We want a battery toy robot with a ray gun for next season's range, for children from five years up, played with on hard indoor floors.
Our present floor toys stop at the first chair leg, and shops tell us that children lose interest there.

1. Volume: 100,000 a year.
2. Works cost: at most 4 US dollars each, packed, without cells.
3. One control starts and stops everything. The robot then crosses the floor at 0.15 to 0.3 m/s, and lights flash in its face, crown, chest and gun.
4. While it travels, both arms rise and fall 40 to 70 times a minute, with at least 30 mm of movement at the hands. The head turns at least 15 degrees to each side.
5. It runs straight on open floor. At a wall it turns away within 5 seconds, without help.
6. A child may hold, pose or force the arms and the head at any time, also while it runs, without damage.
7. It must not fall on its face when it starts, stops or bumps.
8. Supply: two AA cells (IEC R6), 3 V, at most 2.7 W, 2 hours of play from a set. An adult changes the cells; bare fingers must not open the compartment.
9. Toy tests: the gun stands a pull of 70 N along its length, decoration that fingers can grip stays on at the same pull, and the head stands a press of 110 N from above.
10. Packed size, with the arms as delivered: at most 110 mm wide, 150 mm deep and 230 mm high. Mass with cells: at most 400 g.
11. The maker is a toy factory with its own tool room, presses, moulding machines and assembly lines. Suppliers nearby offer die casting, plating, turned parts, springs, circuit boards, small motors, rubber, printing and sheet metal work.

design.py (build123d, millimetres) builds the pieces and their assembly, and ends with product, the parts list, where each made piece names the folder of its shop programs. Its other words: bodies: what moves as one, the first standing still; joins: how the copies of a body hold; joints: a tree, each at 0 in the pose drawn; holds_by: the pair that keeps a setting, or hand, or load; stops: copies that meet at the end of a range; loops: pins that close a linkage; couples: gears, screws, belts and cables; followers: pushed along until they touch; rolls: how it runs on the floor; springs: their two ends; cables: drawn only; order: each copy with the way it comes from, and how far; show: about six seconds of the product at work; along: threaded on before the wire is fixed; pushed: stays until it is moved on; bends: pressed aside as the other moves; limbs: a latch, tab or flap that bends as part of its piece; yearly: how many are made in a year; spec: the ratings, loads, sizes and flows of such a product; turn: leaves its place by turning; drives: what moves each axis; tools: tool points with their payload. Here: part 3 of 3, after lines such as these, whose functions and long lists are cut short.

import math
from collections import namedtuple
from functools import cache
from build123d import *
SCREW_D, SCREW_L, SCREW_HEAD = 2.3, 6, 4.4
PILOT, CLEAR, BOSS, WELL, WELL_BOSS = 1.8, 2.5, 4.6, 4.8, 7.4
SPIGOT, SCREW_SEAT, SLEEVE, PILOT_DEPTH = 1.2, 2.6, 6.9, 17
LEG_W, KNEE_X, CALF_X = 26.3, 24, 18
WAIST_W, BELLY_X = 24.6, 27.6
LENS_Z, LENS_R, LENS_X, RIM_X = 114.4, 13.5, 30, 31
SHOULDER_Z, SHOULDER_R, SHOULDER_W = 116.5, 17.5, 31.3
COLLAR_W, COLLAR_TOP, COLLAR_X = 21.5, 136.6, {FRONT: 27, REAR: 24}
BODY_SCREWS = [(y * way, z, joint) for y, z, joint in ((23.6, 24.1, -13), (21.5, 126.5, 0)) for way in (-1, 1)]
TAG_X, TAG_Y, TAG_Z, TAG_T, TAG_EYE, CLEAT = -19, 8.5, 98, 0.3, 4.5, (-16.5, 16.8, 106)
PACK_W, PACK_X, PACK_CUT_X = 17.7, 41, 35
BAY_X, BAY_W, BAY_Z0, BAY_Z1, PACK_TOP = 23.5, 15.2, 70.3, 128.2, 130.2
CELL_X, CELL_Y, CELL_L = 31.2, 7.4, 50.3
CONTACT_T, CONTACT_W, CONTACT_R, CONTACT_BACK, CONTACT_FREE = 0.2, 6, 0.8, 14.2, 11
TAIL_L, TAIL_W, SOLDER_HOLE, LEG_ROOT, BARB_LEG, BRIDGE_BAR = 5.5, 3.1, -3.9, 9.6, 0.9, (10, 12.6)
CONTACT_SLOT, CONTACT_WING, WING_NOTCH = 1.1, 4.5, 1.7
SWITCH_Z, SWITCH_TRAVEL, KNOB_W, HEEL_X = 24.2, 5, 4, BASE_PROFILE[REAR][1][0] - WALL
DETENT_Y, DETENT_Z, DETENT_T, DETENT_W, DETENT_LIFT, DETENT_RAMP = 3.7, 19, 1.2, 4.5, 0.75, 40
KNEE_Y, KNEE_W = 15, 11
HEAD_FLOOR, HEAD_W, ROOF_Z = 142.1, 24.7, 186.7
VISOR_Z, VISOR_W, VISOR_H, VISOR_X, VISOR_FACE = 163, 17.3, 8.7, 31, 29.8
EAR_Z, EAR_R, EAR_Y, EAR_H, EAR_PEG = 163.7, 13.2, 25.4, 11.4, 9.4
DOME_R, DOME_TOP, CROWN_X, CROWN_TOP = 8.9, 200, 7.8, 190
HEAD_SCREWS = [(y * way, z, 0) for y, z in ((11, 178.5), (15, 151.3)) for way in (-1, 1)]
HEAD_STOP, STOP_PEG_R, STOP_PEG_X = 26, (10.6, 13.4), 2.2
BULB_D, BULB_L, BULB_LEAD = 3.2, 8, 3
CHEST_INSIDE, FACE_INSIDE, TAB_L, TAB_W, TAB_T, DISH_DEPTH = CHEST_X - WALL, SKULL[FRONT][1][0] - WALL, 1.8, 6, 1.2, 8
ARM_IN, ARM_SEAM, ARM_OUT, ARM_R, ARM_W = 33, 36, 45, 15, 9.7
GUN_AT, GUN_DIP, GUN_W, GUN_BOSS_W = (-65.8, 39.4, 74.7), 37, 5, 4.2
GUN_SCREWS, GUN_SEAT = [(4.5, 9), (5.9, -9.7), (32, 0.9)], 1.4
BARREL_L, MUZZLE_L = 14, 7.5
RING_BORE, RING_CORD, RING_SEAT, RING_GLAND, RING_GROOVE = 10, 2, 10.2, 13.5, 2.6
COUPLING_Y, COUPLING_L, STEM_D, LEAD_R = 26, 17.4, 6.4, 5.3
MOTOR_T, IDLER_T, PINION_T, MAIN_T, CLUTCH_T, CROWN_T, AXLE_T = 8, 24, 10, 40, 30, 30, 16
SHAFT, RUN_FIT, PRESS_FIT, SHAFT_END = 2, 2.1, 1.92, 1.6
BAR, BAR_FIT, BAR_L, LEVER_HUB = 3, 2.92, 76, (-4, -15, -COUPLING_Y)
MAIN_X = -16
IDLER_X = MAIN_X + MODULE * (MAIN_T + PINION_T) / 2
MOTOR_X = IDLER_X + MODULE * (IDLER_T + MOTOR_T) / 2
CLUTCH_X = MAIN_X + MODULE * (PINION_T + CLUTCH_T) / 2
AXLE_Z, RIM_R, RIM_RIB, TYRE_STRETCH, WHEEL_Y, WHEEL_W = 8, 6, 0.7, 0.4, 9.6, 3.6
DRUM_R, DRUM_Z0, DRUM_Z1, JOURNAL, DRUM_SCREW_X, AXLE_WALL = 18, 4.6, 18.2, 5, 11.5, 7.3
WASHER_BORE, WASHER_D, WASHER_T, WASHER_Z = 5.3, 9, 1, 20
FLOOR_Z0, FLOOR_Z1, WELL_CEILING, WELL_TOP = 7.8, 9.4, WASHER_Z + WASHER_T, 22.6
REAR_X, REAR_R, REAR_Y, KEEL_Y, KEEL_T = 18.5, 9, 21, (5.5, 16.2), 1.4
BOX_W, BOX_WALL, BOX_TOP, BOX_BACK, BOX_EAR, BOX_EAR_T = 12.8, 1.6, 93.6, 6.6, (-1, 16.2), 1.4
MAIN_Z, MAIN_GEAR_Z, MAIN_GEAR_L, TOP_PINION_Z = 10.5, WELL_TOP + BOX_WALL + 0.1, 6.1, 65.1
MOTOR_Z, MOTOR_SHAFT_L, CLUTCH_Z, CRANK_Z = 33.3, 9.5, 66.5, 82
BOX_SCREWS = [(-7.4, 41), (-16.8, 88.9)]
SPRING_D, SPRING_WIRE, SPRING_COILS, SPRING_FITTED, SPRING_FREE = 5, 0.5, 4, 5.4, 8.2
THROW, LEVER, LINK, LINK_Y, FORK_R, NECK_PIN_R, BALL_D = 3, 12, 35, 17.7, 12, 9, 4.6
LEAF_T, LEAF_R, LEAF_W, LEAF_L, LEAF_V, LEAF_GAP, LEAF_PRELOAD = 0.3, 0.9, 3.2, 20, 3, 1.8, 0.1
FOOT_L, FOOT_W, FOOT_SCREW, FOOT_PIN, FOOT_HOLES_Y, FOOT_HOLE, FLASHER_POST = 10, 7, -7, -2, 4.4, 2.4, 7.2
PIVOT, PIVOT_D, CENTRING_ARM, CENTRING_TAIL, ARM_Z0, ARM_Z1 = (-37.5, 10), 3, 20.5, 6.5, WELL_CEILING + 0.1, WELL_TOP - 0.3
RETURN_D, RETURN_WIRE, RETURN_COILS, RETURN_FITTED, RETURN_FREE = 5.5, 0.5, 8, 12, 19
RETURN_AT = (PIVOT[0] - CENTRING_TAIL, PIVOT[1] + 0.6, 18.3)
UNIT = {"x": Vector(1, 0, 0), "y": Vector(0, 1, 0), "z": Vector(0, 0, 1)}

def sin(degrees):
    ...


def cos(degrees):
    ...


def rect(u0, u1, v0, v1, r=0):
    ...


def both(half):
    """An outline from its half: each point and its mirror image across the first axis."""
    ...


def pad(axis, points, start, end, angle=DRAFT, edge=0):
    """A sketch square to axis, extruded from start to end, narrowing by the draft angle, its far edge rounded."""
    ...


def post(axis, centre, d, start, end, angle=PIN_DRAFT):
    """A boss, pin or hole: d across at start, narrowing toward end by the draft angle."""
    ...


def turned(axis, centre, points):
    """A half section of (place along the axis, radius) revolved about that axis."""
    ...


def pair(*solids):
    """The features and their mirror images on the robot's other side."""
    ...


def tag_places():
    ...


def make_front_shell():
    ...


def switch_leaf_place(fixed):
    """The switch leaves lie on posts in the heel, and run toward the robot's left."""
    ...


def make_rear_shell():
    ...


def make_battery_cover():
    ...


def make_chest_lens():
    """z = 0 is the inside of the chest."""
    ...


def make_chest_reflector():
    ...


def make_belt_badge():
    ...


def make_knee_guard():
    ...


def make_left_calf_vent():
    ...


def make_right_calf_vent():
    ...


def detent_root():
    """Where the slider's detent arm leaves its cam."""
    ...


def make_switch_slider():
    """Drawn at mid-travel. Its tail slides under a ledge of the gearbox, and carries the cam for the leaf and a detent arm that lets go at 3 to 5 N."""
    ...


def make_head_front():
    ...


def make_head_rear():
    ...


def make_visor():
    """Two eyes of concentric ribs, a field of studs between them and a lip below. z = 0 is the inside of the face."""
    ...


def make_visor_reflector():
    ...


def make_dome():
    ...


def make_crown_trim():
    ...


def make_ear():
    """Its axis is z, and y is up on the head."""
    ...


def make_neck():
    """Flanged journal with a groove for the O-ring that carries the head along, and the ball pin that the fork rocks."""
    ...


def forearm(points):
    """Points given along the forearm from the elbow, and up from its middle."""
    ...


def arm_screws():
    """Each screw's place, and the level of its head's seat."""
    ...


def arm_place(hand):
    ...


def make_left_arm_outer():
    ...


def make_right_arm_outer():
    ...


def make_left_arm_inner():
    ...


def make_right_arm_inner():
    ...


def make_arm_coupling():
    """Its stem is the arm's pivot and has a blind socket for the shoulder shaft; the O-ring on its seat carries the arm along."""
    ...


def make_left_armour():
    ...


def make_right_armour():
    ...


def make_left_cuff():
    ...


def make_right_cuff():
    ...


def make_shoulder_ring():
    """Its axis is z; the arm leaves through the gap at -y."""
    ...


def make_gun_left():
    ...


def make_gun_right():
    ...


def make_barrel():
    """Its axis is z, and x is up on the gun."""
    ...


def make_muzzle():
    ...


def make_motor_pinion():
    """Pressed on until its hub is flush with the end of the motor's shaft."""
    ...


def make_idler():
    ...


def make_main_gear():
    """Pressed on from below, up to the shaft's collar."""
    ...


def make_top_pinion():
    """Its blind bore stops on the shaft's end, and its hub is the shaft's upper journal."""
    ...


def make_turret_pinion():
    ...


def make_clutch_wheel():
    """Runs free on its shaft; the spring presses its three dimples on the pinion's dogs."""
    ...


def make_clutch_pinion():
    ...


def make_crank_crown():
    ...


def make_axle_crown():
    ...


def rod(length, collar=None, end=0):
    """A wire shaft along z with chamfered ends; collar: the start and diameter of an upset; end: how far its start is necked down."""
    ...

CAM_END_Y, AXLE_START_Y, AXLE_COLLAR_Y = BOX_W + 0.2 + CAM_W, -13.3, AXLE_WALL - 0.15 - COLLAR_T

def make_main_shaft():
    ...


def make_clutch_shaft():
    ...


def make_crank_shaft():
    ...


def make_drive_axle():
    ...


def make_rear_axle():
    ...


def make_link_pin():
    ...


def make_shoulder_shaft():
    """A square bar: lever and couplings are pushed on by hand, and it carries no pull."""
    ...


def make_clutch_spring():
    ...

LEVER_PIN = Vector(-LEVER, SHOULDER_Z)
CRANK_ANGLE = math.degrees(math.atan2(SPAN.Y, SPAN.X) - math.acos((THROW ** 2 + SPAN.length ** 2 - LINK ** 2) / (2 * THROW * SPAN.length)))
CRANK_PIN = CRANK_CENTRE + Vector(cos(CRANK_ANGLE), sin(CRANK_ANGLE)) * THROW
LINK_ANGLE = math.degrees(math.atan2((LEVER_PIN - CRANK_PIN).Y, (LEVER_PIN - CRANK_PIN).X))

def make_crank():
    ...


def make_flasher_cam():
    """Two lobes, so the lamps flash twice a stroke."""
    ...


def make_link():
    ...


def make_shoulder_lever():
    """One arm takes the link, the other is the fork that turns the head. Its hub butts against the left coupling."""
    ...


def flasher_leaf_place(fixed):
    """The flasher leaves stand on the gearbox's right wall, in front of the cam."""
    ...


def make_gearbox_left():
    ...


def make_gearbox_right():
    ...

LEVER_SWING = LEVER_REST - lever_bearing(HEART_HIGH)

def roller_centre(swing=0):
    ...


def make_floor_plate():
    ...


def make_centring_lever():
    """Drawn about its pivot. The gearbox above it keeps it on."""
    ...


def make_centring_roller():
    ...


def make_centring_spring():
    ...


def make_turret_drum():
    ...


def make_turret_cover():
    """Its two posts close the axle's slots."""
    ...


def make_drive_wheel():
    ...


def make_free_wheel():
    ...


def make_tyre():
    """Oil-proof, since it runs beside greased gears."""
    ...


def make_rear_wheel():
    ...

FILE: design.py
# ---------------------------------------------------------------- contacts

def strip(start, heading, runs, t, r):
    """The section of a bent strip: its middle line runs straight, then bends left by an angle, and so on."""
    spot, edges = Vector(*start), [[], []]
    for length, angle in runs:
        way = Vector(cos(heading), sin(heading))
        left, end = UNIT["z"].cross(way), spot + way * length
        centre = end + left * math.copysign(r + t / 2, angle)
        for side, line in zip((t / 2, -t / 2), edges):
            line.append(Edge.make_line(spot + left * side, end + left * side))
            if angle:
                line.append(Edge.make_three_point_arc(*[centre + (end + left * side - centre).rotate(Axis.Z, angle * k / 2) for k in range(3)]))
        spot, heading = centre + (end - centre).rotate(Axis.Z, angle), heading + angle
    caps = [Edge.make_line(edges[0][k] @ at, edges[1][k] @ at) for k, at in ((0, 0), (-1, 1))]
    return Face(Wire([*edges[0], *edges[1], *caps]))


# Each blade from the far end of its foot: straight length, then bend. The contacts stand 0.7 apart, and close with about 0.5 to spare
MOVING_BLADE = [(FOOT_L + LEAF_L - 3.7, 45), (3.15, -90), (2.6, 0)]
FIXED_BLADE = [(FOOT_L + LEAF_L - 6.5, 25), (1.5, 0)]


def leaf(fixed):
    """Its foot lies on z = 0; the blade stands on edge, and runs along x."""
    way, rise = -1 if fixed else 1, LEAF_T + LEAF_R
    foot = strip((way * FOOT_W, LEAF_T / 2), 90 + 90 * way, [(FOOT_W - LEAF_R - LEAF_T / 2, -90 * way), (0.5, 0)], LEAF_T, LEAF_R)
    with BuildPart() as part:
        add([pad("x", foot, -FOOT_L, 0, 0), pad("z", strip((-FOOT_L, 0), 0, FIXED_BLADE if fixed else MOVING_BLADE, LEAF_T, LEAF_R), rise + 0.3, rise + 0.3 + LEAF_W, 0)])
        with Locations((FOOT_SCREW, way * FOOT_HOLES_Y, LEAF_T)):
            Hole(FOOT_HOLE / 2, LEAF_T)
        with Locations((FOOT_PIN, way * FOOT_HOLES_Y, LEAF_T)):
            Hole(0.8, LEAF_T)
    return part.part


def make_moving_leaf():
    return leaf(False)


def make_fixed_leaf():
    return leaf(True)


TONGUE = [(TAIL_L + CONTACT_BACK, 90), (0.6, 78), (6.6, 45), (1.3, 0)]


def contact_outline(y):
    """One contact in the flat: the plate, two springy legs whose barbs catch behind the bay's floor, and the solder tail between them."""
    edge, barb = -CONTACT_W / 2, -1.8
    half = [(30, edge), (barb, edge), (barb, edge - 0.4), (barb - 1.8, edge + 0.3), (barb - 1.8, edge + BARB_LEG), (LEG_ROOT, edge + BARB_LEG), (LEG_ROOT, -TAIL_W / 2), (-TAIL_L, -TAIL_W / 2)]
    return [(x, y + v) for x, v in both(half)]


def contacts(places):
    """The plate lies on z = 0 with the bay's floor at x = 0; the tongue folds back over it, and is drawn as a cell presses it.
    A bar joins the plates of the bridge, and ends in a wing on each side."""
    section = strip((-TAIL_L, CONTACT_T / 2), 0, TONGUE, CONTACT_T, CONTACT_R)
    with BuildPart() as part:
        for y in places:
            add(pad("y", section, y - CONTACT_W, y + CONTACT_W, 0) & pad("z", contact_outline(y), -1, 1, 0))
            add(pad("y", section, y - CONTACT_W / 2, y + CONTACT_W / 2, 0) & pad("z", rect(0, 20, -20, 20), 1, 6, 0))
        add(pad("z", rect(*BRIDGE_BAR, places[0] - CONTACT_WING, places[-1] + CONTACT_WING), 0, CONTACT_T, 0))
        with Locations(*[(SOLDER_HOLE, y, CONTACT_T) for y in places]):
            Hole(0.5, CONTACT_T)
    return part.part


def make_battery_contact():
    return contacts([0])


def make_battery_bridge():
    return contacts([-CELL_Y, CELL_Y])


# ---------------------------------------------------------------- bought parts

def make_screw():
    with BuildPart() as screw:
        add(turned("z", (0, 0), [(-SCREW_L, 0), (-SCREW_L, 0.22), (-SCREW_L + 0.8 * SCREW_D, SCREW_D / 2), (0, SCREW_D / 2), (0, SCREW_HEAD / 2), (1.85, SCREW_HEAD / 2, 0.9), (1.85, 0)]))
        with BuildSketch(Plane.XY.offset(1.85)):
            Rectangle(2.4, 0.5)
            Rectangle(0.5, 2.4)
        extrude(amount=-0.9, mode=Mode.SUBTRACT)
    return screw.part


def make_motor():
    """Size 130 can, its front face on z = 0 and its shaft down."""
    with BuildPart() as motor:
        with BuildSketch():
            Circle(10)
            Rectangle(15, 20, mode=Mode.INTERSECT)
        extrude(amount=25)
        add([post("z", (0, 0), 6, 0, -1.6, 0), post("z", (0, 0), 10, 25, 27, 0), *pair(pad("z", rect(4.4, 6.4, 4.6, 4.9), 25, 29.5, 0))])
        add([post("z", (0, 0), SHAFT + 0.06, -2, 26, 0), post("z", (0, 0), 13, 3, 20, 0)], mode=Mode.SUBTRACT)
    return motor.part


def make_motor_rotor():
    with BuildPart() as rotor:
        add([post("z", (0, 0), SHAFT, -MOTOR_SHAFT_L, 25.9, 0), post("z", (0, 0), 12.4, 3.1, 19.9, 0)])
    return rotor.part


def make_bulb():
    """A red LED. Its resistor sits in the potted tail, which the socket grips."""
    with BuildPart() as bulb:
        add(turned("z", (0, 0), [(0, 0), (0, BULB_D / 2, 0.3), (BULB_L, BULB_D / 2, 1.5), (BULB_L, 0)]))
        add([post("z", (0, way * 0.7), 0.4, 0.5, -BULB_LEAD, 0) for way in (-1, 1)])
    return bulb.part


def leaded_disc(d, thick, pitch, lead):
    """A radial part in the plane x = 0, its leads down to z = 0."""
    with BuildPart() as part:
        add(turned("x", (0, lead + d / 2), [(-thick / 2, 0), (-thick / 2, d / 2, 0.8), (thick / 2, d / 2, 0.8), (thick / 2, 0)]))
        for way in (-1, 1):
            knee = Vector(0, way * pitch / 2, lead - 0.5)
            reach = Vector(0, way * d / 5, lead + d / 3) - knee
            add([Solid.make_cylinder(0.25, lead - 0.3, Plane((0, way * pitch / 2, 0))), Solid.make_cylinder(0.22, reach.length, Plane(knee, z_dir=reach))])
    return part.part


def make_capacitor():
    return leaded_disc(5, 2.4, 10.3, 4)


def make_fuse():
    return leaded_disc(7.4, 3, 5, 4)


def make_solder_tag():
    with BuildPart() as tag:
        with BuildSketch():
            Circle(2.4)
            SlotCenterToCenter(2 * TAG_EYE, 3)
            Circle(CLEAR / 2, mode=Mode.SUBTRACT)
            with Locations((-TAG_EYE, 0), (TAG_EYE, 0)):
                Circle(0.8, mode=Mode.SUBTRACT)
        extrude(amount=TAG_T)
    return tag.part


def make_cell():
    with BuildPart() as cell:
        Cylinder(7.15, CELL_L - 1.2, align=(Align.CENTER, Align.CENTER, Align.MIN))
        chamfer(cell.edges().filter_by(GeomType.CIRCLE), 0.45)
        add(post("z", (0, 0), 5.1, CELL_L - 1.2, CELL_L, 0))
    return cell.part


def make_friction_ring():
    with BuildPart() as ring:
        Torus((RING_BORE + RING_CORD) / 2, RING_CORD / 2)
    return ring.part


def make_thrust_washer():
    """Greased, it carries the robot's front with a drag of about 0.6 mN m."""
    with BuildPart() as washer:
        with BuildSketch():
            Circle(WASHER_D / 2)
            Circle(WASHER_BORE / 2, mode=Mode.SUBTRACT)
        extrude(amount=WASHER_T)
    return washer.part


def make_idler_pin():
    return rod(10)


# ---------------------------------------------------------------- assembly

def at(origin, z_dir=(0, 0, 1), x_dir=None):
    return Location(Plane(origin, x_dir or ((0, 1, 0) if abs(z_dir[0]) == 1 else (1, 0, 0)), z_dir))


FORWARD, BACK, LEFT, RIGHT, UP, DOWN = (-1, 0, 0), (1, 0, 0), (0, -1, 0), (0, 1, 0), (0, 0, 1), (0, 0, -1)
LEFT_ARM, RIGHT_ARM = arm_place("left"), arm_place("right")
GUN = Pos(GUN_AT) * Rot(0, -GUN_DIP, 0)
CELL_Z = (BAY_Z0 + BAY_Z1 - CELL_L) / 2
ROLLER_AT = (roller_centre().X, roller_centre().Y, DRUM_Z1 + 0.05)
CHEST_BULB = (-CHEST_INSIDE + DISH_DEPTH + 2.5, 0, LENS_Z)
VISOR_BULB = (-FACE_INSIDE + DISH_DEPTH + 2.5, 0, VISOR_Z)
DOME_BULB = (0, 0, ROOF_Z - 1.5)
FUSE = (BAY_X + SOLDER_HOLE, CELL_Y, BAY_Z1 - CONTACT_T)  # in the solder hole of the plus contact

if __name__ == "__main__":
    screw, bulb, cell, tyre, ear, knee = make_screw(), make_bulb(), make_cell(), make_tyre(), make_ear(), make_knee_guard()

    ring, rear_wheel, link_pin, contact, moving_leaf, fixed_leaf = make_shoulder_ring(), make_rear_wheel(), make_link_pin(), make_battery_contact(), make_moving_leaf(), make_fixed_leaf()
    coupling, friction_ring, tag = make_arm_coupling(), make_friction_ring(), make_solder_tag()
    assembly = Compound(children=[
        make_front_shell(),  # Front shell-1
        make_rear_shell(),  # Rear shell-1
        make_battery_cover(),  # Battery cover-1
        make_floor_plate(),  # Floor plate-1
        at((-CHEST_INSIDE, 0, LENS_Z), FORWARD) * make_chest_reflector(),  # Chest reflector-1
        at((-CHEST_INSIDE, 0, LENS_Z), FORWARD) * make_chest_lens(),  # Chest lens-1
        Pos(-BELLY_X, 0, 0) * make_belt_badge(),  # Belt badge-1
        *[Pos(-KNEE_X, way * KNEE_Y, 0) * knee for way in (-1, 1)],  # Knee guard
        Pos(CALF_X, 0, 0) * make_left_calf_vent(),  # Left calf vent-1
        Pos(CALF_X, 0, 0) * make_right_calf_vent(),  # Right calf vent-1
        Pos(0, SWITCH_TRAVEL / 2, 0) * make_switch_slider(),  # Switch slider-1
        make_head_front(),  # Head front-1
        make_head_rear(),  # Head rear-1
        make_neck(),  # Neck-1
        at((-FACE_INSIDE, 0, VISOR_Z), FORWARD) * make_visor_reflector(),  # Visor reflector-1
        at((-FACE_INSIDE, 0, VISOR_Z), FORWARD, LEFT) * make_visor(),  # Visor-1
        Pos(0, 0, ROOF_Z) * make_dome(),  # Dome-1
        make_crown_trim(),  # Crown trim-1
        *[at((0, way * EAR_Y, EAR_Z), (0, way, 0), (-way, 0, 0)) * ear for way in (-1, 1)],  # Ear
        LEFT_ARM * make_left_arm_outer(),  # Left arm outer-1
        LEFT_ARM * make_left_arm_inner(),  # Left arm inner-1
        LEFT_ARM * make_left_armour(),  # Left armour-1
        LEFT_ARM * make_left_cuff(),  # Left cuff-1
        RIGHT_ARM * make_right_arm_outer(),  # Right arm outer-1
        RIGHT_ARM * make_right_arm_inner(),  # Right arm inner-1
        RIGHT_ARM * make_right_armour(),  # Right armour-1
        RIGHT_ARM * make_right_cuff(),  # Right cuff-1
        *[arm * at((0, way * (ARM_IN - 1.15), 0), (0, way, 0), (-way, 0, 0)) * ring for arm, way in ((LEFT_ARM, -1), (RIGHT_ARM, 1))],  # Shoulder ring
        GUN * make_gun_left(),  # Gun left-1
        GUN * make_gun_right(),  # Gun right-1
        GUN * at((0, 0, 0), FORWARD, UP) * make_barrel(),  # Barrel-1
        GUN * at((-BARREL_L, 0, 0), FORWARD, UP) * make_muzzle(),  # Muzzle-1
        make_gearbox_left(),  # Gearbox left-1
        make_gearbox_right(),  # Gearbox right-1
        Pos(MOTOR_X, 0, MOTOR_Z) * make_motor(),  # Motor-1
        Pos(MOTOR_X, 0, MOTOR_Z) * make_motor_rotor(),  # Motor rotor-1
        Pos(MOTOR_X, 0, MOTOR_Z - MOTOR_SHAFT_L) * make_motor_pinion(),  # Motor pinion-1
        Pos(IDLER_X, 0, MAIN_GEAR_Z + 0.1) * make_idler(),  # Idler-1
        Pos(IDLER_X, 0, WELL_TOP + 0.1) * make_idler_pin(),  # Idler pin-1
        Pos(MAIN_X, 0, MAIN_Z) * make_main_shaft(),  # Main shaft-1
        Pos(MAIN_X, 0, MAIN_Z) * make_turret_pinion(),  # Turret pinion-1
        Pos(MAIN_X, 0, MAIN_GEAR_Z) * make_main_gear(),  # Main gear-1
        Pos(MAIN_X, 0, TOP_PINION_Z) * make_top_pinion(),  # Top pinion-1
        Pos(CLUTCH_X, 0, CLUTCH_Z - SPRING_FITTED - 2.8) * make_clutch_shaft(),  # Clutch shaft-1
        Pos(CLUTCH_X, 0, CLUTCH_Z - SPRING_FITTED) * make_clutch_spring(),  # Clutch spring-1
        Pos(CLUTCH_X, 0, CLUTCH_Z) * make_clutch_wheel(),  # Clutch wheel-1
        Pos(CLUTCH_X, 0, CLUTCH_Z + 2.6) * make_clutch_pinion(),  # Clutch pinion-1
        at((CLUTCH_X, 0, CRANK_Z), RIGHT) * make_crank_crown(),  # Crank crown-1
        at((CLUTCH_X, CAM_END_Y, CRANK_Z), LEFT) * make_crank_shaft(),  # Crank shaft-1
        at((CLUTCH_X, -BOX_W - 0.2, CRANK_Z), LEFT) * Rot(0, 0, CRANK_ANGLE) * make_crank(),  # Crank-1
        at((CLUTCH_X, BOX_W + 0.2, CRANK_Z), RIGHT) * make_flasher_cam(),  # Flasher cam-1
        at((CRANK_PIN.X, -LINK_Y, CRANK_PIN.Y), LEFT) * Rot(0, 0, LINK_ANGLE) * make_link(),  # Link-1
        *[at((pin.X, -LINK_Y - 2.8, pin.Y), RIGHT) * link_pin for pin in (CRANK_PIN, LEVER_PIN)],  # Link pin
        Pos(0, 0, SHOULDER_Z) * make_shoulder_lever(),  # Shoulder lever-1
        at((0, -BAR_L / 2, SHOULDER_Z), RIGHT) * make_shoulder_shaft(),  # Shoulder shaft-1
        *[at((0, way * COUPLING_Y, SHOULDER_Z), (0, way, 0)) * coupling for way in (-1, 1)],  # Arm coupling
        *[at((0, way * (COUPLING_Y + COUPLING_L - RING_GROOVE / 2), SHOULDER_Z), (0, way, 0)) * friction_ring for way in (-1, 1)],  # Friction ring
        Pos(0, 0, HEAD_FLOOR + RING_GROOVE / 2 - 0.1) * friction_ring,  # Friction ring-3
        Pos(MAIN_X, 0, 0) * make_turret_drum(),  # Turret drum-1
        Pos(MAIN_X, 0, 0) * make_turret_cover(),  # Turret cover-1
        Pos(MAIN_X, 0, WASHER_Z) * make_thrust_washer(),  # Thrust washer-1
        Pos(*PIVOT) * make_centring_lever(),  # Centring lever-1
        Pos(ROLLER_AT) * make_centring_roller(),  # Centring roller-1
        at(RETURN_AT, RIGHT) * make_centring_spring(),  # Centring spring-1
        at((MAIN_X, AXLE_START_Y, AXLE_Z), RIGHT) * make_drive_axle(),  # Drive axle-1
        at((MAIN_X, 0, AXLE_Z), RIGHT) * make_axle_crown(),  # Axle crown-1
        at((MAIN_X, WHEEL_Y, AXLE_Z), RIGHT) * make_drive_wheel(),  # Drive wheel-1
        at((MAIN_X, -WHEEL_Y, AXLE_Z), LEFT) * make_free_wheel(),  # Free wheel-1
        *[at((MAIN_X, way * WHEEL_Y, AXLE_Z), (0, way, 0)) * tyre for way in (1, -1)],  # Tyre
        at((REAR_X, -26.75, REAR_R), RIGHT) * make_rear_axle(),  # Rear axle-1
        *[at((REAR_X, way * REAR_Y, REAR_R), (0, way, 0)) * rear_wheel for way in (-1, 1)],  # Rear wheel
        *[place(0) * moving_leaf for place in (switch_leaf_place, flasher_leaf_place)],  # Moving leaf
        *[place(1) * fixed_leaf for place in (switch_leaf_place, flasher_leaf_place)],  # Fixed leaf
        *[at((BAY_X, way * CELL_Y, BAY_Z1), DOWN) * contact for way in (-1, 1)],  # Battery contact
        Pos(BAY_X, 0, BAY_Z0) * make_battery_bridge(),  # Battery bridge-1
        at((CELL_X, CELL_Y, CELL_Z), UP) * cell,  # Cell-1
        at((CELL_X, -CELL_Y, CELL_Z + CELL_L), DOWN) * cell,  # Cell-2
        Pos(MOTOR_X + 5.4, 0, MOTOR_Z + 27.5) * make_capacitor(),  # Capacitor-1
        at((FUSE[0], FUSE[1] - 2.2, FUSE[2] + 0.8), DOWN) * make_fuse(),  # Fuse-1
        *[at(spot, way) * bulb for spot, way in ((CHEST_BULB, FORWARD), (VISOR_BULB, FORWARD), (DOME_BULB, UP))],  # Bulb
        GUN * at((3.4, 0, 0), FORWARD) * bulb,  # Bulb-4
        *[at((TAG_X, y, z), BACK) * tag for y, z in tag_places()],  # Solder tag
        *[at((joint + SCREW_SEAT, y, z), BACK) * screw for y, z, joint in BODY_SCREWS + HEAD_SCREWS],  # Screw
        *[arm * at((x, way * seat, z), (0, -way, 0)) * screw for arm, way in ((LEFT_ARM, -1), (RIGHT_ARM, 1)) for (x, z), seat in arm_screws()],  # Screw
        *[GUN * at((x, -GUN_SEAT, z), LEFT) * screw for x, z in GUN_SCREWS],  # Gun screw
        *[at((x, -SCREW_SEAT, z), LEFT) * screw for x, z in BOX_SCREWS],  # Screw
        *[at((BOX_EAR[0], way * BOX_EAR[1], WELL_TOP + BOX_EAR_T)) * screw for way in (-1, 1)],  # Screw
        *[at((MAIN_X + way * DRUM_SCREW_X, 0, 5.1), DOWN) * screw for way in (-1, 1)],  # Screw
        *[place(k) * Pos(FOOT_SCREW, FOOT_HOLES_Y * (1 - 2 * k), LEAF_T) * screw for place in (switch_leaf_place, flasher_leaf_place) for k in (0, 1)],  # Screw
        *[at((TAG_X + TAG_T, y, z), BACK) * screw for y, z in tag_places()],  # Screw
    ])

BLACK, GOLD, WHITE = "#17181b plastic", "gold", "#ece8da plastic"
ACETAL, STEEL = "acetal (POM)", "cold-heading steel C10C"
MOTOR = "brushed DC motor 130 with knurled shaft end, 3 V 0.5 A, 6000 rpm"


def made(material, finish, *names, **more):
    return {name: {"folder": name.lower().replace(" ", "_"), "material": material, "finish": finish, **more} for name in names}


def screws(*numbers):
    return [f"Screw-{n}" for n in numbers]


def one(*names):
    return [name + "-1" for name in names]


PIECES = {
    **made("ABS", BLACK, "Front shell", "Rear shell", "Battery cover", "Floor plate", "Head front", "Head rear", "Neck", "Left arm outer", "Left arm inner", "Right arm outer",
           "Right arm inner", "Gun left", "Gun right", "Turret cover"),
    **made("HIPS", BLACK, "Muzzle"),
    **made(ACETAL, BLACK, "Gearbox left", "Gearbox right", "Turret drum"),
    **made("ABS", GOLD, "Belt badge", "Knee guard", "Left calf vent", "Right calf vent", "Left armour", "Right armour", "Left cuff", "Right cuff", set=True),
    **made("ABS", GOLD, "Crown trim", "Ear", "Shoulder ring"),
    **made("ABS", "#d8281e plastic", "Switch slider"),
    **made("ABS", "white plastic", "Chest reflector", "Visor reflector"),
    # Lens, dome and barrel are tinted and let the light through, and the visor is smoky
    **made("PS", "#f2a60d plastic", "Chest lens"),
    **made("PS", "#f01830 plastic", "Dome", "Barrel"),
    **made("PS", "clear", "Visor"),
    **made(ACETAL, WHITE, "Motor pinion", "Clutch wheel", "Crank crown", "Axle crown", "Crank", "Flasher cam", "Link", "Shoulder lever", "Arm coupling", "Drive wheel", "Free wheel",
           "Centring lever"),
    **made(ACETAL, "#e3c22b plastic", "Main gear"),
    **made("PA6", WHITE, "Idler", "Top pinion", "Clutch pinion", "Centring roller"),
    **made("HDPE", BLACK, "Rear wheel"),
    **made("rubber NBR", "black rubber", "Tyre"),
    **made("brass C360", "brass", "Turret pinion"),
    **made(STEEL, "nickel", "Main shaft", "Clutch shaft", "Crank shaft", "Drive axle", "Rear axle", "Link pin"),
    **made("mild steel S235", "nickel", "Shoulder shaft"),
    **made("spring steel", "steel", "Clutch spring", "Centring spring"),
    **made("phosphor bronze", "bronze", "Moving leaf", "Fixed leaf", flexible=True),
    **made("stainless spring steel 301", "nickel", "Battery contact", "Battery bridge", flexible=True),
    "Motor": {"bought": MOTOR, "finish": "zinc steel", "material": "steel", "grams": 12},
    "Motor rotor": {"bought": MOTOR, "finish": "steel", "material": "steel", "grams": 6},
    "Bulb": {"bought": "red diffused LED 3 mm without flange, 20 mA at 3 V, with 51 ohm resistor in a potted tail 3.2 mm across and flying leads", "finish": "red plastic",
             "material": "epoxy", "grams": 0.2},
    "Capacitor": {"bought": "ceramic disc capacitor 100 nF 50 V", "finish": "#c98a3a plastic", "material": "ceramic", "grams": 0.2},
    "Fuse": {"bought": "resettable PTC fuse 1.35 A 16 V", "finish": "#d9b020 plastic", "material": "epoxy", "grams": 0.4},
    "Cell": {"bought": "CELL AA", "grams": 23},
    "Thrust washer": {"bought": "small washer 5.3x9x1, ISO 7092", "finish": "zinc steel", "material": "steel", "grams": 0.3},
    "Solder tag": {"bought": "double solder tag 2.5 mm, tinned brass", "finish": "tin", "material": "brass", "grams": 0.1},
    "Friction ring": {"bought": "ORING 10x2"},
    "Idler pin": {"bought": "ISO2338 2x10"},
    "Screw": {"bought": "TAPPING 2.3x6"},
    "Gun screw": {"bought": "TAPPING 2.3x6", "finish": "blackened steel"},
}


def arm_copies(hand, ring, first_screw):
    return [*one(f"{hand} arm outer", f"{hand} arm inner", f"{hand} armour", f"{hand} cuff"), f"Shoulder ring-{ring}", *screws(first_screw, first_screw + 1)]


def hinge(name, origin, axis, on="frame", moves=None, **more):
    return {"name": name, "type": "hinge", "on": on, "moves": moves or name, "at": list(origin), "axis": list(axis), **more}


def gears(follows, drive, ratio, wheel, driver):
    return {"follows": follows, "drive": drive, "ratio": ratio, "between": one(wheel, driver)}


def put(copies, way=None, travel=20):
    step = {"put": [copies] if isinstance(copies, str) else copies}
    return {**step, "from": list(way), "travel": travel} if way else step


def group(name, *steps):
    return {"group": name, "steps": list(steps)}


def stretch(copy):
    """A rubber ring is stretched over a flange into its groove."""
    return {"put": [copy], "in_place": "opened"}


def arm_steps(hand, number, first_screw, outside, inside, *held):
    """Armour and cuff are staked to the open halves, which then close round the coupling and what the fist holds."""
    name = hand.lower()
    return [group(f"{name} coupling", put(f"Arm coupling-{number}"), put(f"Friction ring-{number}", outside)),
            group(f"{name} inner", put(f"{hand} arm inner-1"), put(f"{hand} cuff-1", inside)),
            group(f"{name} arm", put(f"{hand} arm outer-1"), put(f"{hand} armour-1", outside), *held, put(f"@{name} coupling", inside), put(f"@{name} inner", inside),
                  put(screws(first_screw, first_screw + 1), inside), put(f"Shoulder ring-{number}", inside))]


def spot(place, x, y, z):
    return tuple((place * Pos(x, y, z)).position)


def wire(colour, *runs):
    """28 AWG stranded wire through the points of each (body, points) in turn."""
    points = [(body, Vector(p)) for body, spots in runs for p in spots]
    ways = [(points[min(k + 1, len(points) - 1)][1] - points[max(k - 1, 0)][1]).normalized() for k in range(len(points))]
    return {"d": 0.8, "finish": colour + " plastic", "through": [[body, [round(v, 2) for v in p], [round(v, 3) for v in way]] for (body, p), way in zip(points, ways)]}


def tag_eye(way, y):
    return (TAG_X + TAG_T, way * y, TAG_Z)


def lamp_wires(colour, way):
    """One pole of the four lamps. Each has its own lead to that pole's tag; those of head and gun pass through the cleat, and flex beyond it."""
    y, (cleat_x, cleat_y, cleat_z) = way * 0.7, CLEAT
    chest, visor, dome = (CHEST_BULB[0] + BULB_LEAD, y, LENS_Z), (VISOR_BULB[0] + BULB_LEAD, y, VISOR_Z), (0, y, DOME_BULB[2] - BULB_LEAD)
    eye = tag_eye(way, TAG_Y - TAG_EYE if way < 0 else TAG_Y + TAG_EYE)

    def from_tag(row):
        """Up through the cleat, where the leads lie in pairs."""
        x, side = cleat_x + 0.5 + 0.85 * row, cleat_y + 0.38 * way
        return [eye, *([(x + 1, 0, TAG_Z - 1), (x + 1, 12, TAG_Z)] if way < 0 else []), (x, side - 0.6, cleat_z - 4), (x, side, cleat_z - 1.5), (x, side, cleat_z + 1.5)]

    def to_head(row, *points):
        x = 1.2 * row - 0.6
        return wire(colour, ("frame", [*from_tag(row), (x - 13, 15 + y, 116), (x - 7, 8 + y, 123), (x - 1, 2 + y, 127.5)]), ("head", [(x, y, 134), (x, y, 146), *points]))

    arm = [spot(RIGHT_ARM, way * 0.45, *p) for p in ((22, -LEAD_R), (26, -LEAD_R), (30, -LEAD_R), (34, -LEAD_R), (37, -7.3))]
    arm += [spot(RIGHT_ARM, x, ARM_SEAM + 2.4 + 0.5 * way, z) for x, z in [(-3.6, -10.5), (-5, -15), (-5, -27), *forearm([(6, 2), (13, 2.5)])]]
    gun = [spot(GUN, x, 0.5 * way, z) for x, z in ((31.5, -18.6), (27.5, -18.5), (24.5, -15.5), (24, -9), (21, -3), (15, 0), (10, 0))] + [spot(GUN, 3.4 + BULB_LEAD, y, 0)]
    slack = [(-12.5, 15 + y, 110.5), (-9, 11 + y, 108), (-7.5 + y, 8, 101), (-4 + y, 10, 97), (-1.5 + y, 14, 101), (-1.7 + y, 17, 109)]
    return [wire(colour, ("frame", [tag_eye(way, TAG_Y - TAG_EYE), (-14, 4 * way, TAG_Z + 2), (-11, 3 * way, 108), (-11, 1.2 * way, LENS_Z - 1), chest])),
            to_head(0, (-3, y, 155), (-7, y, 161), visor), to_head(1, (2, y, 160), (0, y, 175), dome),
            wire(colour, ("frame", [*from_tag(2), *slack]), ("right arm", arm + gun))]


LEAF_END = (-FOOT_L + 1, 0, LEAF_T + LEAF_R + 0.3 + LEAF_W)
MOTOR_PLUS, MOTOR_MINUS = [(MOTOR_X + 5.4, way * 4.75, MOTOR_Z + 29.5) for way in (1, -1)]
BATTERY_MINUS = (FUSE[0], -CELL_Y, FUSE[2])
CRANK_TORQUE, CRANK_SPEED = 0.04, 333
ARM_RANGE = {"left": [-160, 125.5], "right": [-168, 98.5]}  # set by hand, backward and forward until the arm meets the ear
ARM_STOPS = [("left", "Ear-1", one("Left cuff", "Left arm inner")), ("right", "Ear-2", one("Right cuff", "Gun left"))]
GUN_SCREW_COPIES = [f"Gun screw-{k + 1}" for k in range(len(GUN_SCREWS))]

product = {
    "name": "Battery toy robot with ray gun",
    "yearly": 100000,
    "pieces": PIECES,
    "bodies": {
        "frame": one("Front shell", "Rear shell"),
        "motor": one("Motor rotor", "Motor pinion"),
        "idler": one("Idler"),
        "main shaft": one("Main shaft", "Turret pinion", "Main gear", "Top pinion"),
        # The wheel really runs free on this shaft, and rides over the pinion's dogs when the crank is held with about 85 mN m
        "clutch": one("Clutch shaft", "Clutch spring", "Clutch wheel", "Clutch pinion"),
        "crank": one("Crank shaft", "Crank crown", "Crank", "Flasher cam", "Link pin"),
        "link": one("Link"),
        "shoulder shaft": [*one("Shoulder shaft", "Shoulder lever", "Arm coupling", "Friction ring"), "Link pin-2", "Arm coupling-2", "Friction ring-2"],
        "left arm": arm_copies("Left", 1, 9),
        "right arm": [*arm_copies("Right", 2, 11), *one("Gun left", "Gun right", "Barrel", "Muzzle"), "Bulb-4", *GUN_SCREW_COPIES],
        "neck": ["Neck-1", "Friction ring-3"],
        "head": [*one("Head front", "Head rear", "Visor", "Visor reflector", "Dome", "Crown trim"), "Ear-1", "Ear-2", "Bulb-2", "Bulb-3", *screws(5, 6, 7, 8)],
        "turret": [*one("Turret drum", "Turret cover", "Thrust washer"), *screws(17, 18)],
        "centring lever": one("Centring lever"),
        "centring roller": one("Centring roller"),
        "drive axle": one("Drive axle", "Axle crown", "Drive wheel", "Tyre"),
        "free wheel": ["Free wheel-1", "Tyre-2"],
        "left rear wheel": ["Rear wheel-1"],
        "right rear wheel": ["Rear wheel-2"],
        "switch": one("Switch slider"),
    },
    "joins": [
        *[[*one(a, b), "press"] for a, b in (
            ("Motor pinion", "Motor rotor"), ("Turret pinion", "Main shaft"), ("Main gear", "Main shaft"), ("Top pinion", "Main shaft"),
            ("Clutch pinion", "Clutch shaft"), ("Crank crown", "Crank shaft"), ("Crank", "Crank shaft"), ("Flasher cam", "Crank shaft"), ("Link pin", "Crank"),
            ("Shoulder lever", "Shoulder shaft"), ("Arm coupling", "Shoulder shaft"),
            ("Axle crown", "Drive axle"), ("Drive wheel", "Drive axle"))],
        ["Link pin-2", "Shoulder lever-1", "press"], ["Arm coupling-2", "Shoulder shaft-1", "press"],
        # The tyres are stretched on by 7 %
        ["Tyre-1", "Drive wheel-1", "press"], ["Tyre-2", "Free wheel-1", "press"],
        *[[*one(a, b), "stake"] for a, b in (
            ("Belt badge", "Front shell"), ("Knee guard", "Front shell"), ("Left calf vent", "Rear shell"), ("Right calf vent", "Rear shell"),
            ("Left armour", "Left arm outer"), ("Right armour", "Right arm outer"), ("Left cuff", "Left arm inner"), ("Right cuff", "Right arm inner"))],
        ["Knee guard-2", "Front shell-1", "stake"],
        *[[*one(a, b), "glue"] for a, b in (("Chest reflector", "Front shell"), ("Visor reflector", "Head front"), ("Muzzle", "Barrel"), ("Bulb", "Chest reflector"))],
        ["Bulb-2", "Visor reflector-1", "glue"], ["Bulb-3", "Head front-1", "glue"], ["Bulb-4", "Gun right-1", "glue"],
        *[[copy, "Rear shell-1", "snap"] for copy in ("Battery cover-1", "Battery contact-1", "Battery contact-2", "Battery bridge-1")],
        ["Capacitor-1", "Motor-1", "solder"], ["Fuse-1", "Battery contact-2", "solder"],
    ],
    "joints": [
        hinge("crank", (CLUTCH_X, 0, CRANK_Z), LEFT),
        hinge("clutch", (CLUTCH_X, 0, CLUTCH_Z), UP),
        hinge("main shaft", (MAIN_X, 0, MOTOR_Z), UP),
        hinge("idler", (IDLER_X, 0, 27), UP),
        hinge("motor", (MOTOR_X, 0, MOTOR_Z), UP),
        hinge("link", (CRANK_PIN.X, -LINK_Y - 0.9, CRANK_PIN.Y), LEFT, on="crank"),
        hinge("shoulders", (0, 0, SHOULDER_Z), RIGHT, moves="shoulder shaft", range=[-15, 15]),
        hinge("left arm", (0, -ARM_SEAM, SHOULDER_Z), RIGHT, on="shoulder shaft", range=ARM_RANGE["left"], holds_by=one("Friction ring", "Left arm outer")),
        hinge("right arm", (0, ARM_SEAM, SHOULDER_Z), RIGHT, on="shoulder shaft", range=ARM_RANGE["right"], holds_by=["Friction ring-2", "Right arm outer-1"]),
        hinge("neck", (0, 0, COLLAR_TOP), UP, range=[-21, 21]),
        hinge("head", (0, 0, HEAD_FLOOR + 1), UP, on="neck", range=[-HEAD_STOP, HEAD_STOP], holds_by=["Friction ring-3", "Head front-1"]),
        hinge("turret", (MAIN_X, 0, WELL_CEILING), UP, holds_by=one("Centring roller", "Turret drum")),  # the main shaft swivels it out of the heart's notch at a wall
        hinge("centring lever", (*PIVOT, ARM_Z0), DOWN, range=[0, round(LEVER_SWING, 1)]),
        hinge("centring roller", ROLLER_AT, UP, on="centring lever"),
        hinge("drive axle", (MAIN_X, 0, AXLE_Z), LEFT, on="turret"),
        hinge("free wheel", (MAIN_X, -WHEEL_Y - WHEEL_W / 2, AXLE_Z), LEFT, on="turret"),
        hinge("left rear wheel", (REAR_X, -REAR_Y - 3, REAR_R), LEFT),
        hinge("right rear wheel", (REAR_X, REAR_Y + 3, REAR_R), LEFT),
        {"name": "switch", "type": "slide", "on": "frame", "moves": "switch", "at": [HEEL_X, SWITCH_TRAVEL / 2, SWITCH_Z], "axis": list(LEFT), "range": [0, SWITCH_TRAVEL],
         "holds_by": one("Switch slider", "Rear shell")},
    ],
    "stops": [*[{"joint": "switch", "at": end, "between": one("Switch slider", "Rear shell")} for end in (0, SWITCH_TRAVEL)],
              *[{"joint": "head", "at": end, "between": one("Head front", "Front shell")} for end in (-HEAD_STOP, HEAD_STOP)],
              *[{"joint": f"{hand} arm", "at": end, "between": [copy, ear]} for hand, ear, copies in ARM_STOPS for end, copy in zip(ARM_RANGE[hand], copies)]],
    "loops": [{"between": ["link", "shoulder shaft"], "at": [LEVER_PIN.X, -LINK_Y - 0.9, LEVER_PIN.Y], "axis": list(LEFT)}],
    # The train is listed from the crank back to the motor; the power runs the other way
    "couples": [
        gears("clutch", "crank", -CROWN_T / PINION_T, "Clutch pinion", "Crank crown"),
        gears("main shaft", "clutch", -CLUTCH_T / PINION_T, "Top pinion", "Clutch wheel"),
        gears("idler", "main shaft", -MAIN_T / PINION_T, "Idler", "Main gear"),
        gears("motor", "idler", -IDLER_T / MOTOR_T, "Motor pinion", "Idler"),
        # The turret is a differential: the axle turns by half of (main shaft - turret). Only the main shaft's share is stated
        gears("drive axle", "main shaft", MOTOR_T / AXLE_T, "Axle crown", "Turret pinion"),
    ],
    # Slider and flasher cam each bend a moving leaf onto its fixed leaf, which gives and so keeps the contact pressed.
    # A leaf bends along its whole length
    "limbs": [*[{"name": name, "of": copy, "box": [[0.3, -1, 1], [LEAF_L + 4, LEAF_V + 1, 5.5]], "at": list(spot(place(0), 0.3, 0, 3)), "axis": list(axis), "range": [-1, 8]}
                for name, copy, place, axis in (("switch leaf", "Moving leaf-1", switch_leaf_place, BACK), ("flasher leaf", "Moving leaf-2", flasher_leaf_place, LEFT))],
              {"name": "switch detent", "of": "Switch slider-1", "box": [[HEEL_X - 2 - DETENT_W, detent_root() + 0.2, DETENT_Z - 1.3], [HEEL_X, DETENT_Y + 2, DETENT_Z + DETENT_T + 0.3]],
               "at": [HEEL_X - 1.7 - DETENT_W / 2, detent_root() + 0.2 + SWITCH_TRAVEL / 2, DETENT_Z + DETENT_T / 2], "axis": list(BACK), "range": [0, 5]}],
    "followers": [{"joint": "neck", "between": one("Neck", "Shoulder lever"), "pushed": True},
                  {"joint": "switch leaf", "between": ["switch leaf", "Switch slider-1"], "toward": -1},
                  {"joint": "flasher leaf", "between": ["flasher leaf", "Flasher cam-1"], "toward": -1},
                  {"joint": "switch detent", "between": ["switch detent", "Rear shell-1"], "toward": -1},
                  {"joint": "centring lever", "between": one("Centring roller", "Turret drum"), "toward": -1}],
    "springs": [{"copy": "Centring spring-1", "from": ["centring lever", list(RETURN_AT)], "to": ["frame", [RETURN_AT[0], RETURN_AT[1] + RETURN_FITTED, RETURN_AT[2]]]}],
    "bends": [["Fixed leaf-1", "Moving leaf-1"], ["Fixed leaf-2", "Moving leaf-2"]],
    "drives": [{"joint": "crank", "by": one("Motor", "Motor rotor"), "rated": CRANK_TORQUE, "peak": 0.07, "speed": CRANK_SPEED}],
    "tools": [{"on": "Muzzle-1", "at": list(spot(GUN, -BARREL_L - MUZZLE_L, 0, 0)), "payload_kg": 0}],
    "rolls": {"along": list(FORWARD), "driven_by": "drive axle",
              "wheels": [["drive axle", "Tyre-1"], ["free wheel", "Tyre-2"], ["left rear wheel", "Rear wheel-1"], ["right rear wheel", "Rear wheel-2"]]},
    # One rail: 3 V from two AA cells, 0.58 A running. Plus goes through the PTC fuse and the heel switch, which is the only stop,
    # to the motor (0.5 A, 100 nF across it) and through the cam's flasher to two solder tags with four LEDs in parallel (20 mA each, yellow to plus).
    # There is no driver, brake, encoder or sensor. Only two leads cross to the rear shell, and each has a fold that lets it lie 60 mm off.
    "cables": [
        wire("red", ("frame", [(FUSE[0], FUSE[1] - 4.7, FUSE[2] + 0.8), (15, 4, 126), (13, 9, 115), (14, 11, 80), (13.5, 17, 63), (14, 20, 54), (14, 20, 38), (15, 16.5, 30), (16, 15.5, 19),
                               spot(switch_leaf_place(1), *LEAF_END)])),
        wire("red", ("frame", [spot(switch_leaf_place(0), *LEAF_END), (16, 17.6, 21), (12, 16.5, 30), (11, 17, 52), (8, 18, 56), (5.5, 19, 52), (5.5, 20, 37), (3, 18, 33.5), (2, 15.5, 37),
                               (3, 15, 56), (8, 14.5, 63), (10, 8.5, 65), MOTOR_PLUS])),
        wire("black", ("frame", [MOTOR_MINUS, (11, -6.5, 67), (11, -11, 80), (10, -12, 106), (12.5, -12, 110), (15, -12, 106), (15, -13, 84), (16.5, -10.5, 80), (18, -8, 84),
                                 (15.5, -7.6, 115), (15.5, -7.5, 125), BATTERY_MINUS])),
        wire("red", ("frame", [MOTOR_PLUS, (9.5, 8, 66), (7, 15, 66), (0, 20.3, 58), (-8, 20.3, 54), spot(flasher_leaf_place(0), *LEAF_END)])),
        wire("yellow", ("frame", [spot(flasher_leaf_place(1), *LEAF_END), (-16, 20, 56), (-17, 20.5, 72), (-15, 20, 90), (-14, 16, 96), tag_eye(1, TAG_Y + TAG_EYE)])),
        wire("black", ("frame", [tag_eye(-1, TAG_Y + TAG_EYE), (-13, -12, 97), (0, -9, 96), (8.5, -7, 93), (9, -5.5, 75), MOTOR_MINUS])),
        *lamp_wires("yellow", 1), *lamp_wires("black", -1),
    ],
    "order": [
        group("axle", put("Drive axle-1"), put("Axle crown-1", LEFT, 25), put("Drive wheel-1", RIGHT), put("Free wheel-1", LEFT), stretch("Tyre-1"), stretch("Tyre-2")),
        group("main shaft", put("Main shaft-1"), put("Main gear-1", DOWN, 25)),
        # Both pinions are pressed on while the shaft's other end is still free for the anvil
        group("chassis", put("Turret drum-1"), put(one("Thrust washer", "Centring roller"), UP), put("Floor plate-1", UP, 30), put("Centring lever-1", UP), put("Centring spring-1", UP),
              put("@main shaft", UP), put("Turret pinion-1", DOWN), put("Top pinion-1", UP), put("@axle", DOWN), put("Turret cover-1", DOWN), put(screws(17, 18), DOWN)),
        group("idler", put("Idler pin-1"), put("Idler-1", UP)),
        group("motor", put(one("Motor", "Motor rotor")), put("Motor pinion-1", DOWN), put("Capacitor-1", UP)),
        group("clutch", put("Clutch shaft-1"), put("Clutch spring-1", UP), put("Clutch wheel-1", UP), put("Clutch pinion-1", UP)),
        group("crank shaft", put("Crank shaft-1"), put("Crank crown-1", RIGHT)),
        group("linkage", put("Crank-1"), put("Link-1", LEFT), put("Link pin-1", LEFT), put("Shoulder lever-1", RIGHT, 30), put("Link pin-2", LEFT)),
        # The right half lies open side up, and takes each shaft in its half bearings
        group("drive", put("Gearbox right-1"), put("@crank shaft", LEFT, 25), put("Flasher cam-1", RIGHT), put(["Moving leaf-2", "Fixed leaf-2"], RIGHT), put(screws(21, 22), RIGHT),
              put("@motor", LEFT), put("@idler", LEFT), put("@clutch", LEFT, 30), put("@chassis", LEFT, 50), put("Gearbox left-1", LEFT, 40), put(screws(13, 14), LEFT), put(screws(15, 16), UP),
              put("@linkage", LEFT), put("Rear axle-1", RIGHT, 60), put("Rear wheel-1", LEFT), put("Rear wheel-2", RIGHT)),
        group("gun", put("Gun right-1"), put(["Barrel-1", "Bulb-4"], LEFT), put("Gun left-1", LEFT), put(GUN_SCREW_COPIES, LEFT),
              put("Muzzle-1", (-cos(GUN_DIP), 0, -sin(GUN_DIP)))),
        *arm_steps("Right", 2, 11, RIGHT, LEFT, put("@gun", LEFT)),
        *arm_steps("Left", 1, 9, LEFT, RIGHT),
        group("works", put("@drive"), put("Shoulder shaft-1", RIGHT, 70), put("@left arm", LEFT), put("@right arm", RIGHT)),
        group("visor lamp", put("Visor reflector-1"), put("Bulb-2", BACK)),
        group("neck", put("Neck-1"), stretch("Friction ring-3")),
        group("crown", put("Dome-1"), put("Crown trim-1", UP, 25)),
        group("head", put("Head front-1"), put("Visor-1", BACK, 40), put("@visor lamp", BACK, 35), put("@neck", BACK), put("@crown", BACK, 25), {"put": ["Bulb-3"], "path": [[0, 0, -10], [20, 0, 0]]},
              put(["Ear-1", "Ear-2"], BACK), put("Head rear-1", BACK, 40), put(screws(5, 6, 7, 8), BACK, 40)),
        group("chest lamp", put("Chest reflector-1"), put("Bulb-1", BACK)),
        group("back", put("Rear shell-1"), put(one("Left calf vent", "Right calf vent"), BACK, 30), put("Switch slider-1", FORWARD, 55), put(["Moving leaf-1", "Fixed leaf-1"], FORWARD, 45),
              put(screws(19, 20), FORWARD, 45), put(["Battery contact-1", "Battery contact-2", "Battery bridge-1"], BACK, 30), put("Fuse-1", FORWARD, 30)),
        # The front shell lies on its face, and takes works and head in its half bearings; the head's ball pin is lifted over the fork
        put("Front shell-1"), put(["Belt badge-1", "Knee guard-1", "Knee guard-2"], FORWARD, 35), put("Chest lens-1", BACK, 40), put("@chest lamp", BACK, 35),
        put(["Solder tag-1", "Solder tag-2"], BACK, 25), put(screws(23, 24), BACK, 30), put("@works", BACK, 100), {"put": ["@head"], "path": [[0, 0, 4], [50, 0, 0]]},
        put("@back", BACK, 60), put(screws(1, 2, 3, 4), BACK, 60), put(["Cell-1", "Cell-2"], BACK, 25),
        {"put": ["Battery cover-1"], "turn": {"at": [PACK_X - 1.7, 0, BAY_Z0], "axis": list(RIGHT), "angle": 20}, "from": [0.7, 0, 0.7], "travel": 25},
    ],
    "show": [{"move": {"switch": SWITCH_TRAVEL}, "seconds": 0.5}, {"light": True, "seconds": 0.4}, {"move": {"crank": 720}, "seconds": 2.6, "steady": True},
             {"move": {"turret": 180}, "seconds": 0.5}, {"move": {"turret": 360}, "seconds": 0.5}, {"move": {"crank": 1080}, "seconds": 1.3, "steady": True}, {"move": {"switch": 0}, "seconds": 0.4}],
    "spec": {"grams": 300, "size": [None, None, DOME_TOP], "volts": 3, "watts": 1.74, "run_hours": 2, "use": "toy",
             "loads": [{"on": "Barrel-1", "newtons": 70, "way": [-cos(GUN_DIP), 0, -sin(GUN_DIP)]}, {"on": "Dome-1", "newtons": 110, "way": list(DOWN)}]},  # pull and crush of the toy tests
}
